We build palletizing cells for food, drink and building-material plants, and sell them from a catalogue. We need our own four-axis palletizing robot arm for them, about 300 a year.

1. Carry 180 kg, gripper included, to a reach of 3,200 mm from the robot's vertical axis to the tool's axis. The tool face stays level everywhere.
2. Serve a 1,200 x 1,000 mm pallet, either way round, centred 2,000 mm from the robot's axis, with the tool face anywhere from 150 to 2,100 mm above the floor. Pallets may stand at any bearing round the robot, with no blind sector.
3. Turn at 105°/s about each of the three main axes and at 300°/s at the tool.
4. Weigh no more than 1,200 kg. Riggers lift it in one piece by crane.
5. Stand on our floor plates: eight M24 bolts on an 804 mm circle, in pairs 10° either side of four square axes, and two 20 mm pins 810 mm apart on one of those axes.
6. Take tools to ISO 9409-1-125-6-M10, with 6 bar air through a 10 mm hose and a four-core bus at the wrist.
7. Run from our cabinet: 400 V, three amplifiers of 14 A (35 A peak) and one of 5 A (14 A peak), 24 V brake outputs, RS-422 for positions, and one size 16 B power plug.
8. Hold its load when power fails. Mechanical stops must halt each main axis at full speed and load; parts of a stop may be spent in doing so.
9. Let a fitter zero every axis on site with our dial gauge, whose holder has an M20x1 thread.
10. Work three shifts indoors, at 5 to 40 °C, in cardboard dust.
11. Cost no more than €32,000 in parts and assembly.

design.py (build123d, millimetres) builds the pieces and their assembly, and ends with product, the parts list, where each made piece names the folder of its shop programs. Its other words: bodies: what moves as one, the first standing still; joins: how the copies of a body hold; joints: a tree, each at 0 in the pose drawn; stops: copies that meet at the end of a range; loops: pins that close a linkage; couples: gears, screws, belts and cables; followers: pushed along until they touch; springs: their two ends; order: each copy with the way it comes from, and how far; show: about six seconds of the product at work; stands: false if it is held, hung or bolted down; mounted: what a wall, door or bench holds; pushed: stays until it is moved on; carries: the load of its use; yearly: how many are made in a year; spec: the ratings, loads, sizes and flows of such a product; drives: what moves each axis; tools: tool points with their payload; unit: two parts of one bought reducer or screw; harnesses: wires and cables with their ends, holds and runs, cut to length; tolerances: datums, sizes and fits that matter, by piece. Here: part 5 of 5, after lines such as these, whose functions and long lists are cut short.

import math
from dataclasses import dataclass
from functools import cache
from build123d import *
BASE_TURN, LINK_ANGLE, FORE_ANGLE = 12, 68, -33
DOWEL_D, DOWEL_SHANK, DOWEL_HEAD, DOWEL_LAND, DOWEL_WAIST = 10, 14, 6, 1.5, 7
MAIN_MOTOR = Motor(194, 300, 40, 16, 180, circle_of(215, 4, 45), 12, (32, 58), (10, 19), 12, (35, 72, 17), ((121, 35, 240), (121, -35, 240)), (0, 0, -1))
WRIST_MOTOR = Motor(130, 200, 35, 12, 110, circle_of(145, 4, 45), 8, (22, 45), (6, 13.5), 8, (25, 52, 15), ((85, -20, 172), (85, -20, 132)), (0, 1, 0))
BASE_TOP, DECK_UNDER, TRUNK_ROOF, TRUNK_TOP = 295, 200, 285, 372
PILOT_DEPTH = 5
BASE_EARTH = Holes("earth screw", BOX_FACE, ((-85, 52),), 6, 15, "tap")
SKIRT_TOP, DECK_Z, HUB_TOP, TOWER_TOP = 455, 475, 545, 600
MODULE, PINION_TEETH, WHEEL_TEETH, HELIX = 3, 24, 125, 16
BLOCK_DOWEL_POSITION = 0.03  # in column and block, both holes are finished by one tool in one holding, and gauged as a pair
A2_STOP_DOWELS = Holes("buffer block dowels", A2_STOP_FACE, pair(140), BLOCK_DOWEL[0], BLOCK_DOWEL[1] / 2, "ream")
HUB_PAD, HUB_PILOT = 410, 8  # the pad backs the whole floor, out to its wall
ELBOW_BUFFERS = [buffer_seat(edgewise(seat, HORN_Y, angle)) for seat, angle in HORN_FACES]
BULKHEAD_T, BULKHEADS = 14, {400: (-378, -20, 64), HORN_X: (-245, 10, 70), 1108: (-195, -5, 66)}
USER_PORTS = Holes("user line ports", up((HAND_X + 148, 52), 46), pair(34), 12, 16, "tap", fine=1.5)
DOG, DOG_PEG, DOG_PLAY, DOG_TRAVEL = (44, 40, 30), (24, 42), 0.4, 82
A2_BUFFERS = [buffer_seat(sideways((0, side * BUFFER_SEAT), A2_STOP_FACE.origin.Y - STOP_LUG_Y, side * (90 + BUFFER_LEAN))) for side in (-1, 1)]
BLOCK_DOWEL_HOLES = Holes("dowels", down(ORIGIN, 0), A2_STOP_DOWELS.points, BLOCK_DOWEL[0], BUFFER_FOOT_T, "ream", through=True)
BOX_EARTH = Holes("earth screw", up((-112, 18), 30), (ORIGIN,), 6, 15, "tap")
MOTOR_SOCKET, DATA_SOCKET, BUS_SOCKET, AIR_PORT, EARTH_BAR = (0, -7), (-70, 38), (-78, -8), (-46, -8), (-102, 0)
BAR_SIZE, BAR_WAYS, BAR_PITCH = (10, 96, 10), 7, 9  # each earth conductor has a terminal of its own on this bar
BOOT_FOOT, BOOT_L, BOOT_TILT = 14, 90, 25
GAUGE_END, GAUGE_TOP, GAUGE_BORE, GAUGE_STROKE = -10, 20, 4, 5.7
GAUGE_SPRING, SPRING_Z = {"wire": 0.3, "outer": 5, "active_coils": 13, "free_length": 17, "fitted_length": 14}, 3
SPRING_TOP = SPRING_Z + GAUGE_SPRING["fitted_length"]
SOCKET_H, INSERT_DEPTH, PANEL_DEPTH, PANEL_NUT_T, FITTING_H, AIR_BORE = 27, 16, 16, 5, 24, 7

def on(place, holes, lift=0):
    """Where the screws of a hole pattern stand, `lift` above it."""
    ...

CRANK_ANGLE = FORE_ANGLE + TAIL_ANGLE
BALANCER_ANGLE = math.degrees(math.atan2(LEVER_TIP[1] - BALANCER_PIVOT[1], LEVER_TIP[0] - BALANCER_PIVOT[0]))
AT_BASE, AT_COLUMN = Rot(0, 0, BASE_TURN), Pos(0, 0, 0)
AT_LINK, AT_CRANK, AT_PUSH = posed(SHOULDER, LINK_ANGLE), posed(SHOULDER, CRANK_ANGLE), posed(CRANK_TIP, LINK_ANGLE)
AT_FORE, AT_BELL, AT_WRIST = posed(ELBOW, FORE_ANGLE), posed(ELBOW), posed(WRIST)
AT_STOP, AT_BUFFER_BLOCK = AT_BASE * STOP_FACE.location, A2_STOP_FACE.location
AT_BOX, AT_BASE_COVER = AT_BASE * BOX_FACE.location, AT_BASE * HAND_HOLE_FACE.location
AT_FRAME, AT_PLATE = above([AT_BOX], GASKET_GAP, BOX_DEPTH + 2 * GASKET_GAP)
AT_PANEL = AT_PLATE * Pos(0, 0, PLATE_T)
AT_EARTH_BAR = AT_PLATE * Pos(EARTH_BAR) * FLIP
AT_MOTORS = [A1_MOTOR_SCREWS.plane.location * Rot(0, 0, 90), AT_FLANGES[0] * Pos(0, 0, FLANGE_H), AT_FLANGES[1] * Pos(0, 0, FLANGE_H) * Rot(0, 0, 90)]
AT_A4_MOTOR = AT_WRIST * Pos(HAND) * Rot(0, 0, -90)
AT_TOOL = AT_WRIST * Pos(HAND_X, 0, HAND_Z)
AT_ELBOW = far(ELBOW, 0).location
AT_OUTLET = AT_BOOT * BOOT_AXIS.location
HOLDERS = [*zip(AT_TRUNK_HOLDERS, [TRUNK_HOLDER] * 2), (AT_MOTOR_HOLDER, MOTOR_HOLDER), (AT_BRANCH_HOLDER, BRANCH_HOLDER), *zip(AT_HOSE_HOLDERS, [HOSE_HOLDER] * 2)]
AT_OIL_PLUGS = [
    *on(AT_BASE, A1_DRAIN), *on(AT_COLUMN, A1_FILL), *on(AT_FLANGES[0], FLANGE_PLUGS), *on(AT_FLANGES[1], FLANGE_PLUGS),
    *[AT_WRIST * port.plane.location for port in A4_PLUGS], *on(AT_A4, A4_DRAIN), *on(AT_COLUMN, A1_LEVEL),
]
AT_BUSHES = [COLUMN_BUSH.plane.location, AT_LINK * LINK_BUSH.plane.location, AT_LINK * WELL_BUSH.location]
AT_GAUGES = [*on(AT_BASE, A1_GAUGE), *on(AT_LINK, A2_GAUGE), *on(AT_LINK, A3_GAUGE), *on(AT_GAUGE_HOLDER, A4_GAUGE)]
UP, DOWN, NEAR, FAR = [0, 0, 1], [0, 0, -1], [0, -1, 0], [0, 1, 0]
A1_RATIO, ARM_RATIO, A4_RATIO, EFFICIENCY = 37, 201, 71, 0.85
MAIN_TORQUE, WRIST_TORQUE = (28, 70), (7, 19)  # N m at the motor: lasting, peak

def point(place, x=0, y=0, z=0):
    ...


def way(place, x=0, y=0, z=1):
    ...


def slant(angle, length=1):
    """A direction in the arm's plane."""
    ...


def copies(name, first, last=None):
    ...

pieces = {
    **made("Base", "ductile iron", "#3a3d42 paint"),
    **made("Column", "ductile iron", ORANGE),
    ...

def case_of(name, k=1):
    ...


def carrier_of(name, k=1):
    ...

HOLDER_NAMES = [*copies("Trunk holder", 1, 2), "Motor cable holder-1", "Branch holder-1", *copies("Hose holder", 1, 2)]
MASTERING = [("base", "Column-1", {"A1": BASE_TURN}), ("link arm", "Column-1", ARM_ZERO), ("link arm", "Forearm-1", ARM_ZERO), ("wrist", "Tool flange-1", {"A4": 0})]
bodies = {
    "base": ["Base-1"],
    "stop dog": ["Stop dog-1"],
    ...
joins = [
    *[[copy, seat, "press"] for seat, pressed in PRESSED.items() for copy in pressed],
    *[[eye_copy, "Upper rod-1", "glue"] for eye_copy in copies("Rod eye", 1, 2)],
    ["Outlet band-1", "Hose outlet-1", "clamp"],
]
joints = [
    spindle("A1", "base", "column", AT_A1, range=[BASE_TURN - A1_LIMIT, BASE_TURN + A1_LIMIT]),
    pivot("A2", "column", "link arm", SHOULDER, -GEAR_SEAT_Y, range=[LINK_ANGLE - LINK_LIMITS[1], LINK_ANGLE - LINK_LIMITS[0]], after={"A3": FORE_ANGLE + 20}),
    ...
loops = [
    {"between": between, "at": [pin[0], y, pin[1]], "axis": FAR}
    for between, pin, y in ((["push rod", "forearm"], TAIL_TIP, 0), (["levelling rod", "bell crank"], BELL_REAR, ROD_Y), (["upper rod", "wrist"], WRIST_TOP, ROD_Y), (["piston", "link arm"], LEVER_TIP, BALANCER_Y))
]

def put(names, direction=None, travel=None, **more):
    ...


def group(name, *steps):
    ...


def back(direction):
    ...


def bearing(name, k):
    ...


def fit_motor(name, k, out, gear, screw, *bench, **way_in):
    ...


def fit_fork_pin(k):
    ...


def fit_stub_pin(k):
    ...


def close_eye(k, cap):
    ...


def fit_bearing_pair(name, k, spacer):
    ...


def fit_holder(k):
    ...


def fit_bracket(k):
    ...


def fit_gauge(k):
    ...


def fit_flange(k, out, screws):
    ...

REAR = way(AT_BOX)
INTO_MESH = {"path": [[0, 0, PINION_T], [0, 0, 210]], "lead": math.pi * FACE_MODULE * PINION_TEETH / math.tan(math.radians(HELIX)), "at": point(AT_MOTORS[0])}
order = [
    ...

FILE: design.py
    group("guide tube", put("Guide tube-1"), put("Tube O-ring-1", DOWN, 10)),
    put("@guide tube", UP, 30),
    group("centre gear", put("A1 input sleeve-1"), put("Centre gear-1", UP, 90), put(copies("Centre gear screw", 1, 8), UP, 50), put(bearing("Gear", 1), DOWN, 70), put(bearing("Gear", 2), UP, 30)),
    group("A1 reducer", put([*case_of("A1"), *carrier_of("A1")]), put("Dowel-1", DOWN, 20), put("A1 case O-ring-1", UP, 130), put("A1 carrier O-ring-1", DOWN, 20), put("@centre gear", UP, 70)),
    group("column", put("Column-1"), put("@A1 reducer", DOWN, 190), put(copies("A1 case screw", 1, 24), DOWN, 70), put("Stop pin-1", UP, 230)),
    put("@column", UP, 340),
    put(copies("A1 carrier screw", 1, 16), DOWN, 70),
    put("Tube seal-1", UP, 30),
    put("Oil plug-2", UP, 30), put("Oil plug-10", FAR, 30), put("Column bush-1", FAR, 30), put("Zero plate-1", NEAR, 20), put(copies("Zero plate screw", 1, 2), NEAR, 20),
    *fit_holder(2),
    *fit_motor("Motor", 1, UP, "@pinion", "Shaft screw-1", group("pinion", put("Pinion-1"), put(bearing("Pinion", 1), UP, 80)), **INTO_MESH),
    group("A3 reducer", put([*case_of("Arm", 2), *carrier_of("Arm", 2)]), put("Dowel-3", NEAR, 20)),
    put("@A3 reducer", FAR, 140),
    *fit_flange(2, FAR, "A3 case screw"),
    group("drive crank", put("Drive crank-1"), put(["Crank buffer-1", "Heel buffer-1"], way(AT_CRANK), 30)),
    put("@drive crank", path=[[0, -PILOT_DEPTH - DOWEL_HEAD - 1, 0], slant(10, 1000)]),
    put(copies("A3 carrier screw", 1, 12), NEAR, 520),  # through the bore in which the A2 reducer will sit
    group("A2 reducer", put([*case_of("Arm", 1), *carrier_of("Arm", 1)]), put("Dowel-2", NEAR, 20), put("Dowel-5", FAR, 20), put("Hub seal-1", NEAR, 40)),
    put("@A2 reducer", NEAR, 150),
    put(copies("A2 case screw", 1, 18), NEAR, 70),
    group("lever", put("Balancer lever-1"), *fit_stub_pin(6)),
    put("@lever", path=[[0, 21, 0], [0, 0, 600]]),
    put(copies("Lever screw", 1, 6), FAR, 60),
    put("A2 carrier O-ring-1", NEAR, 20),
    group(
        "counterbalance",
        put(["Cylinder barrel-1", "Piston rod-1"]),
        put(copies("Accumulator", 1, 2), back(slant(BALANCER_ANGLE)), 30), put(copies("Test coupling", 1, 2), slant(BALANCER_ANGLE), 20), put(["Pressure gauge-1", "Bursting plug-1"], FAR, 20),
        put(bearing("Rod", 5), FAR, 45), put(bearing("Rod", 6), FAR, 45), put(copies("Eye circlip", 1, 2), FAR, 15),
    ),
    group("link arm", put("Link arm-1"), put("Elbow axle-1", FAR, 20), put(copies("Axle screw", 1, 10), NEAR, 190), *fit_bracket(1), *fit_holder(4), put("Link bush-1", FAR, 30), put("Link bush-2", way(AT_BUSHES[2]), 30)),
    put("@link arm", path=[[0, -HUB_PILOT - DOWEL_HEAD - 2, 0], slant(LINK_ANGLE, 700)]),
    *[put(f"Elbow buffer-{k}", way(AT_LINK * seat.plane.location), 30) for k, seat in enumerate(ELBOW_BUFFERS, 1)],
    put(copies("A2 carrier screw", 1, 12), NEAR, 180),
    put("@counterbalance", path=[[0, 47, 0], [-900, 0, 0]]),
    *fit_stub_pin(5),
    put(copies("Rod nut", 5, 6), FAR, 20),
    group(
        "forearm",
        put("Forearm-1"),
        put(bearing("Elbow", 1), NEAR, 60), put("Elbow seal-1", NEAR, 20), put("Cone spacer-1", FAR, 130), put(bearing("Elbow", 2), FAR, 60), put("Elbow seal-2", FAR, 20),
        *fit_bearing_pair("Pivot", 2, "Forearm spacer-1"), *fit_bearing_pair("Pivot", 3, "Forearm spacer-2"),
        put(copies("Forearm cover", 1, 3), FAR, 20), put(copies("Cover screw", 1, 6), FAR, 20), put(copies("Grease nipple", 1, 2), way(AT_FORE, z=-1), 15),
    ),
    put("@forearm", FAR, 420),
    put("Axle spacer-1", FAR, 240),
    put("Tab washer-1", FAR, 220),
    put("Axle nut-1", FAR, 220),
    group("levelling rod", put("Levelling rod-1"), put(bearing("Rod", 1), NEAR, 60), put(bearing("Rod", 2), NEAR, 60)),
    group(
        "upper rod",
        put("Upper rod-1"), put("Rod eye-1", back(slant(FORE_ANGLE)), 60), put("Rod eye-2", slant(FORE_ANGLE), 60), put(copies("Cross pin", 1, 4), NEAR, 50),
        put(bearing("Rod", 3), NEAR, 60), put(bearing("Rod", 4), FAR, 60),
    ),
    group(
        "levelling linkage",
        put("Bell crank-1"), *fit_bearing_pair("Bell", 1, "Bell crank spacer-1"), *fit_stub_pin(2), *fit_stub_pin(3),
        put("@levelling rod", NEAR, 60), *close_eye(2, "Black cap-2"), put("@upper rod", NEAR, 60), *close_eye(3, "Bright cap-1"),
    ),
    put("@levelling linkage", FAR, 200, turn={"at": point(AT_ELBOW), "axis": FAR, "angle": 14}),
    put("Bell tab washer-1", FAR, 30),
    put("Bell nut-1", FAR, 30),
    *fit_stub_pin(1),
    *close_eye(1, "Black cap-1"),
    *fit_flange(1, NEAR, "A2 flange screw"),
    *fit_motor("Motor", 2, NEAR, "A2 input gear-1", "Shaft screw-2"),
    *fit_motor("Motor", 3, FAR, "A3 input gear-1", "Shaft screw-3"),
    group("push rod", put("Push rod-1"), *fit_bearing_pair("Pivot", 1, "Push rod spacer-1")),
    put("@push rod", slant(CRANK_ANGLE + 10), 300),
    *fit_fork_pin(1),
    *fit_fork_pin(2),
    group("A4 reducer", put([*case_of("A4"), *carrier_of("A4")]), put("Dowel-4", DOWN, 20), put("A4 case O-ring-1", UP, 30)),
    group(
        "wrist",
        put("Wrist housing-1"), put("@A4 reducer", DOWN, 30), put(copies("A4 case screw", 1, 12), DOWN, 140),
        put("Tool flange-1", DOWN, 20), put(copies("Tool flange screw", 1, 12), DOWN, 50), put("Oil plug-7", NEAR, 40), put("Oil plug-8", FAR, 40),
        put("Oil plug-9", way(AT_OIL_PLUGS[8]), 30), put("Gauge holder-1", DOWN, 40), put(copies("Gauge holder screw", 1, 2), DOWN, 40),
    ),
    put("@wrist", slant(FORE_ANGLE), 400),
    *fit_fork_pin(3),
    *fit_stub_pin(4),
    *close_eye(4, "Bright cap-2"),
    *fit_motor("Wrist motor", 1, UP, "A4 input gear-1", "Wrist shaft screw-1"),
    put(["Wrist air fitting-1", "Wrist bus socket-1"], UP, 20),
    put(copies("Block dowel", 1, 2), NEAR, 170),
    put("Buffer block-1", NEAR, 170),
    put(copies("Buffer block screw", 1, 4), NEAR, 50),
    *[put(f"Shoulder buffer-{k}", way(AT_BUFFER_BLOCK * seat.plane.location), 20) for k, seat in enumerate(A2_BUFFERS, 1)],

    *[step for k in range(1, 5) for step in fit_gauge(k)],
    group("hose outlet", put("Hose outlet-1"), put("Outlet band-1", way(AT_OUTLET), 30)),
    put("@hose outlet", NEAR, 130),
    put(copies("Outlet sleeve", 1, 2), NEAR, 130),
    put(copies("Outlet screw", 1, 2), NEAR, 130),
    *fit_bracket(2),
    *[step for k in (3, 5, 6) for step in fit_holder(k)],
    put("Base earth screw-1", REAR, 20),
    put("Box gasket-1", REAR, 20),
    put("Connector box-1", REAR, 20),
    put("Box earth screw-1", REAR, 70),
    put("Box gasket-2", REAR, 20),
    group(
        "connector plate",
        put("Connector plate-1"), put(copies("Standoff", 1, 4), REAR, 20), put("Resolver board-1", back(REAR), 20), put(copies("Board screw", 1, 4), back(REAR), 20),
        put("Motor socket-1", REAR, 30), put(copies("Socket screw", 1, 4), REAR, 40), put(["Data socket-1", "Bus socket-1", "Air union-1"], REAR, 30),
        put(["Data socket nut-1", *copies("Panel nut", 1, 2)], back(REAR), 20),
        put("Earth bar-1", back(REAR), 20), put(["Earth bar screw-1", "Earth screw-1"], back(REAR), 30), put("Earth nut-1", REAR, 20),
    ),
    put("@connector plate", REAR, 45),
    put(copies("Box screw", 1, 4), REAR, 110),
    put("Motor plug-1", REAR, 30),
    put("Base floor-1", DOWN, 20),
    put(copies("Floor screw", 1, 8), DOWN, 20),
    put("Base cover-1", way(AT_BASE_COVER), 20),
    put(copies("Base cover screw", 1, 4), way(AT_BASE_COVER), 20),
]

# ---------------------------------------------------------------- wiring
# The cabinet is left out. It takes 3 x 400 V and fuses each line to the robot; its two-channel stop circuit cuts the amplifiers and the brakes' supply, which closes the brakes.
# Motor socket: 400 V from one amplifier an axis (A1 to A3: 14 A lasting, 35 A peak, on 4 mm2; A4: 5 A, 14 A, on 1 mm2), earth, and 24 V 1 A from a brake output each.
# Its poles 1 to 12 (40 A) take the phases and 13 to 20 the brakes. Its frame's earth terminal goes to the earth bar, as do the four motors, the base and the box; the bar's screws bond the plate.
# In the robot the motor lines are loose fine-stranded cores, which bear the twist of A1; every signal beside them is screened.
# Data socket: 24 V 0.5 A and RS-422 for the resolver board, which feeds each resolver with 7 V at 8 kHz and reads it and the winding sensor through four twisted pairs; their screen ends on pin 9.
# Bus socket (24 V 2 A and a data pair) and air union (6 bar) run through to the wrist, for the tool.
DATA_PINS = ["+24V", "TX+", "RX+", "GND", "TX-", "RX-"]
CORE_COLOURS = ["white", "brown", "green", "yellow", "grey", "pink", "blue", "red"]
MOTOR_CORES = [("U", "black"), ("V", "brown"), ("W", "grey"), ("PE", "green-yellow"), ("BRAKE+", "white"), ("BRAKE-", "blue")]
BUS_CORES = [("TOOL+", "brown", 2), ("BUS+", "white", 0.1), ("TOOL-", "blue", 2), ("BUS-", "black", 0.1)]
SERVOS = [*[(f"Motor housing-{k}", place, MAIN_MOTOR, "M23", 4, 14) for k, place in enumerate(AT_MOTORS, 1)], ("Wrist motor housing-1", AT_A4_MOTOR, WRIST_MOTOR, "M17", 1.0, 5)]


def resolver_nets(axis):
    """Pair by pair, then the screen."""
    return ["EXC+", "EXC-", f"SIN{axis}+", f"SIN{axis}-", f"COS{axis}+", f"COS{axis}-", f"TEMP{axis}", "GND", "SCREEN"]


def motor_poles(axis):
    return [*[f"motors.{3 * axis - k}" for k in (2, 1, 0)], f"earth.{axis}", f"motors.{11 + 2 * axis}", f"motors.{12 + 2 * axis}"]


def on_earth_bar(terminal, **more):
    return {"on": "Earth bar-1", "by": "ferrule", "at": point(AT_EARTH_BAR, 0, BAR_PITCH * ((BAR_WAYS + 1) / 2 - terminal), BAR_SIZE[2]), "out": back(REAR), **more}


def behind_panel(copy, by, place, depth=PANEL_DEPTH, **more):
    return {"on": copy, "by": by, "at": point(AT_PANEL, *place, -depth), "out": back(REAR), **more}


def on_wrist(copy, by, k):
    return {"on": copy, "by": by, "at": point(on(AT_WRIST, USER_PORTS)[k], z=FITTING_H), "out": UP}


ends = {
    "motors": behind_panel("Motor plug-1", "heavy-duty 20", MOTOR_SOCKET, INSERT_DEPTH, drawn="Motor socket-1", amps=40, mm2=4, fitted_in_place=True),
    "earth": on_earth_bar(2.5, pitch=BAR_PITCH, row=UP),  # terminals 1 to 4
    "bus": behind_panel("Bus socket-1", "solder", BUS_SOCKET, pitch=2),
    "air": behind_panel("Air union-1", "fitting", AIR_PORT),
    "tool air": on_wrist("Wrist air fitting-1", "fitting", 0),
    "tool bus": on_wrist("Wrist bus socket-1", "M12 4", 1),
}
cables = [
    {"kind": "blue PU hose 10x7", "d": 10, "from": "air", "to": "tool air"},
    {"kind": "violet 4x0.34 screened robot cable", "from": "bus", "to": "tool bus", "cores": [[net, str(k), str(k), colour, amps] for k, (net, colour, amps) in enumerate(BUS_CORES, 1)]},
]
wires = []
for axis, (housing, place, motor, plug, area, amps) in enumerate(SERVOS, 1):
    for name, poles, mouth in zip(("power", "resolver"), (6, 9), motor.sockets):
        ends[f"A{axis} {name}"] = {"on": housing, "by": f"{plug} {poles}", "at": point(place, *mouth), "out": way(place, *motor.plug_way)}
    ends[f"A{axis} board"] = {"board": "Resolver board-1", "ref": f"J{axis + 1}", "keyed": "numbered sleeves"}
    for k, ((net, colour), pole, size, load) in enumerate(zip(MOTOR_CORES, motor_poles(axis), [area] * 4 + [0.5] * 2, (amps, amps, amps, 0, 1, 1)), 1):
        wires.append([net if net == "PE" else f"{net}{axis}", pole, f"A{axis} power.{k}", f"{size:g} mm2 flex 600 V {colour}", load])
    signals = [[net, str(k), str(k), colour, 0.05] for k, (net, colour) in enumerate(zip(resolver_nets(axis), [*CORE_COLOURS, "screen"]), 1)]
    cables.append({"kind": "4x2x0.14 screened twisted-pair robot cable", "from": f"A{axis} board", "to": f"A{axis} resolver", "cores": signals})

HOLDS = ["base", "deck", "cheek", "link", "elbow", "wrist"]
holds = {name: {"by": copy, "at": point(place, z=size[1]), "along": way(place, 1, 0, 0)} for name, copy, (place, size) in zip(HOLDS, HOLDER_NAMES, HOLDERS)}
holds["outlet"] = {"by": "Hose outlet-1", "at": point(AT_OUTLET, z=BOOT_L / 2), "along": way(AT_OUTLET)}
holds |= {name: {"by": copy, "at": point(place, z=-8), "along": way(place)} for name, copy, place in zip(("window", "entry", "hub"), ("Column bush-1", *copies("Link bush", 1, 2)), AT_BUSHES)}
TAILS = [("motors", 375, -10), ("earth", 400, 40), ("air", 385, 15), ("bus", 395, 28), ("A1 board", 370, -65), ("A2 board", 365, -45), ("A3 board", 365, -75), ("A4 board", 360, -55)]
BEND, HORN, HEAD = (point(AT_LINK, x, y, z) for x, (y, z, _) in BULKHEADS.items())
# Through A1 the bundle hangs between two clamps, clear of the floor, and only the smooth guide tube touches it. The column's 185 degrees twist it by 200 a metre,
# which the air hose bears; the signal cables bear 350, and the motor cores 800.
runs = [
    *[{"via": [end, length, point(AT_BASE, -305, y, 228), point(AT_BASE, -280, y / 2, 100), "base"], **({"cover": "sleeve"} if end in ("motors", "earth") else {})} for end, length, y in TAILS],
    {"via": ["base", 930, point(AT_BASE, -40, 0, 90), [0, 0, DECK_UNDER], [0, 0, HUB_TOP - 20], [45, 0, 610], "deck"], "cover": "braid"},
    {"via": ["deck", 350, [305, 80, 626], "window"], "cover": "braid"},
    {"via": ["window", 328, [340, 410, 640], "A3 power"], "cover": "sleeve"},
    ["window", 350, [320, 410, 640], "A3 resolver"],
    {"via": ["window", 285, [225, 362, 618], "cheek", 350, [-110, 322, 650], "A1 power"], "cover": "sleeve"},
    ["cheek", 285, [-50, 322, 650], "A1 resolver"],
    {"via": ["deck", 830, [400, -60, 900], "link"], "cover": "braid"},  # passes the shoulder's axis between the reducers
    {"via": ["link", 198, "entry", 475, BEND, "hub", 350, point(AT_LINK, 60, -440, -130), "A2 power"], "cover": "sleeve"},
    ["hub", 445, point(AT_LINK, 10, -435, -155), "A2 resolver"],
    {"via": ["link", 815, point(AT_LINK, 640, -165, 30), point(AT_LINK, 705, -228, 20), HORN, HEAD, "outlet"], "cover": "braid"},
    {"via": ["outlet", 550, [960, -310, 2190], "elbow", 1325, point(AT_FORE, 650, -240, 95), point(AT_FORE, 1020, -225, 20), "wrist"], "cover": "conduit 40"},
    {"via": ["wrist", 315, point(AT_WRIST, 405, -150, 95), "A4 power"], "cover": "sleeve"},
    ["wrist", 262, point(AT_WRIST, 390, -150, 70), "A4 resolver"],
    ["wrist", 540, point(AT_WRIST, 455, -130, 110), point(AT_WRIST, 460, 0, 200), "tool air"],
    ["wrist", 470, point(AT_WRIST, 440, -140, 110), point(AT_WRIST, 451, -25, 195), "tool bus"],
]


def ring_end(screw, place):
    return {"on": screw, "by": "ring M6", "at": point(place), "out": way(AT_BOX, 1, 0, 0), "row": REAR}


def earth_lead(name, after, terminal, end, length, *via):
    return {"name": name, "after": after, "ends": {"bar": on_earth_bar(terminal), "end": end}, "runs": [["bar", length, *via, "end"]], "wires": [["PE", "bar.1", "end.1", "4 mm2 flex green-yellow"]]}


harnesses = [
    {"name": "Cable set", "after": "Box gasket-2", "ends": ends, "holds": holds, "runs": runs, "wires": wires, "cables": cables},
    {
        "name": "Data lead", "after": "Earth screw-1",
        "ends": {"socket": behind_panel("Data socket-1", "solder", DATA_SOCKET, pitch=2.5), "board": {"board": "Resolver board-1", "ref": "J1"}},
        "runs": [{"via": ["socket", 150, point(AT_PANEL, 0, DATA_SOCKET[1] + 6, -58), "board"], "cover": "twisted"}],
        "wires": [[net, f"socket.{k}", f"board.{k}", f"AWG22 {colour}", 0.5] for k, (net, colour) in enumerate(zip(DATA_PINS, CORE_COLOURS), 1)],
    },
    earth_lead("Box earth lead", "Box gasket-2", 5, ring_end("Box earth screw-1", AT_FRAME * BOX_EARTH.plane.location), 140, point(AT_BOX, -70, 12, 42)),
    earth_lead("Earth lead", "Earth screw-1", 6, behind_panel("Motor socket-1", "ferrule", (MOTOR_SOCKET[0] - 8, MOTOR_SOCKET[1] + 33), INSERT_DEPTH), 120, point(AT_PLATE, -55, 22, -32)),
    earth_lead("Base earth lead", "Box gasket-2", 7, ring_end("Base earth screw-1", on(AT_BASE, BASE_EARTH)[0]), 130, point(AT_BOX, -55, 46, 25)),
]


# The push rod works 239 mm beside the main bearings of A2 and A3, which allow a tilt of 11 kN m in starts and stops and 22 in a crash. So the controller holds the rod's force to 46 kN:
# it limits A3's torque to 24,600 N m x sin(169 degrees - bend), which leaves the whole peak from 18 to 140 degrees of bend and 5,950 N m at 155. Holding 180 kg there takes 2,690.
def drive(joint, motor, k, torque, ratio, speed):
    rated, peak = (round(t * ratio * EFFICIENCY, -1) for t in torque)
    return {"joint": joint, "by": [f"{motor} stator-{k}", f"{motor} rotor-{k}"], "rated": rated, "peak": peak, "speed": speed, "brake": True}


def dowelled(holes):
    """The drawing's note on two round dowels: the face that they stand in is the datum."""
    features = [{"at": point(hole, z=-holes.depth / 2), "size": "H7", "position": BLOCK_DOWEL_POSITION} for hole in holes.places()]
    return {"general": "ISO 2768-mK", "datums": [point(holes.plane.location)], "features": features}


product = {
    "name": "Four-axis palletizing robot",
    "yearly": 300,
    "pieces": pieces,
    "bodies": bodies,
    "joins": joins,
    "joints": joints,
    "loops": loops,
    "stops": [
        *[{"joint": "trailing stop", "at": end * DOG_TRAVEL, "between": ["Stop dog-1", "Stop block-1"]} for end in (-1, 1)],
        *[{"joint": f"A{k} gauge", "at": 0, "between": [f"Gauge clip-{k}", f"Gauge cartridge-{k}"]} for k in range(1, 5)],
        *[{"joint": f"A{k} gauge", "at": GAUGE_STROKE, "between": [f"Gauge pin-{k}", notched]} for k, (_, notched, _) in enumerate(MASTERING, 1)],
    ],
    "springs": [
        {"copy": f"Gauge spring-{k}", "from": [link, point(place, z=SPRING_Z)], "to": [f"A{k} gauge pin", point(place, z=SPRING_TOP)]}
        for k, (place, (link, _, _)) in enumerate(zip(AT_GAUGES, MASTERING), 1)
    ],
    "followers": [{"joint": "trailing stop", "between": ["Stop dog-1", "Stop pin-1"], "pushed": True}],
    "couples": [
        {"follows": "centre gear", "drive": "A1", "ratio": -A1_RATIO, "between": ["A1 input sleeve-1", "A1 carrier-1"], "unit": True},
        {"follows": "A1 rotor", "drive": "centre gear", "ratio": -WHEEL_TEETH / PINION_TEETH, "between": ["Pinion-1", "Centre gear-1"]},
        {"follows": "A2 rotor", "drive": "A2", "ratio": 1 - ARM_RATIO, "between": ["A2 input gear-1", "Arm discs-1"], "unit": True},
        {"follows": "A3 rotor", "drive": "A3", "ratio": ARM_RATIO, "between": ["A3 input gear-1", "Arm discs-2"], "unit": True},
        {"follows": "A4 rotor", "drive": "A4", "ratio": A4_RATIO, "between": ["A4 input gear-1", "A4 discs-1"], "unit": True},
    ],
    "drives": [
        drive("A1", "Motor", 1, MAIN_TORQUE, A1_RATIO * WHEEL_TEETH / PINION_TEETH, 105),
        drive("A2", "Motor", 2, MAIN_TORQUE, ARM_RATIO - 1, 105),  # weight and payload ask 5,350 N m at most, and about 2,300 with the counterbalance (100 to 150 bar)
        drive("A3", "Motor", 3, MAIN_TORQUE, ARM_RATIO, 105),  # 2,950 N m at most, through the push rod and past A2
        drive("A4", "Wrist motor", 1, WRIST_TORQUE, A4_RATIO, 300),
    ],
    "tools": [{"on": "Tool flange-1", "at": point(AT_TOOL), "payload_kg": 180}],
    "carries": [{"on": ["Tool flange-1"], "newtons": 1770}],
    "tolerances": {"Column": dowelled(A2_STOP_DOWELS), "Buffer block": dowelled(BLOCK_DOWEL_HOLES)},
    "harnesses": harnesses,
    "order": order,
    "show": [
        {"move": {"A2": 22, "A3": 12}, "seconds": 0.8},
        {"move": {"A2": -22, "A3": -30}, "seconds": 1},
        {"move": {"A1": 100, "A4": 180, "A2": -12, "A3": -45}, "seconds": 1.4},
        {"move": {"A2": 45, "A3": -8}, "seconds": 1.1},
        {"move": {"A2": 0, "A3": -30}, "seconds": 0.8},
        {"move": {"A1": 0, "A4": 0, "A2": 0, "A3": 0}, "seconds": 1.4},
    ],
    "stands": False,  # bolted down, in a fenced cell
    "mounted": ["Base-1"],
    "spec": {"grams": 1200000, "mates": [["Tool flange-1", "PCD 125"]]},
}
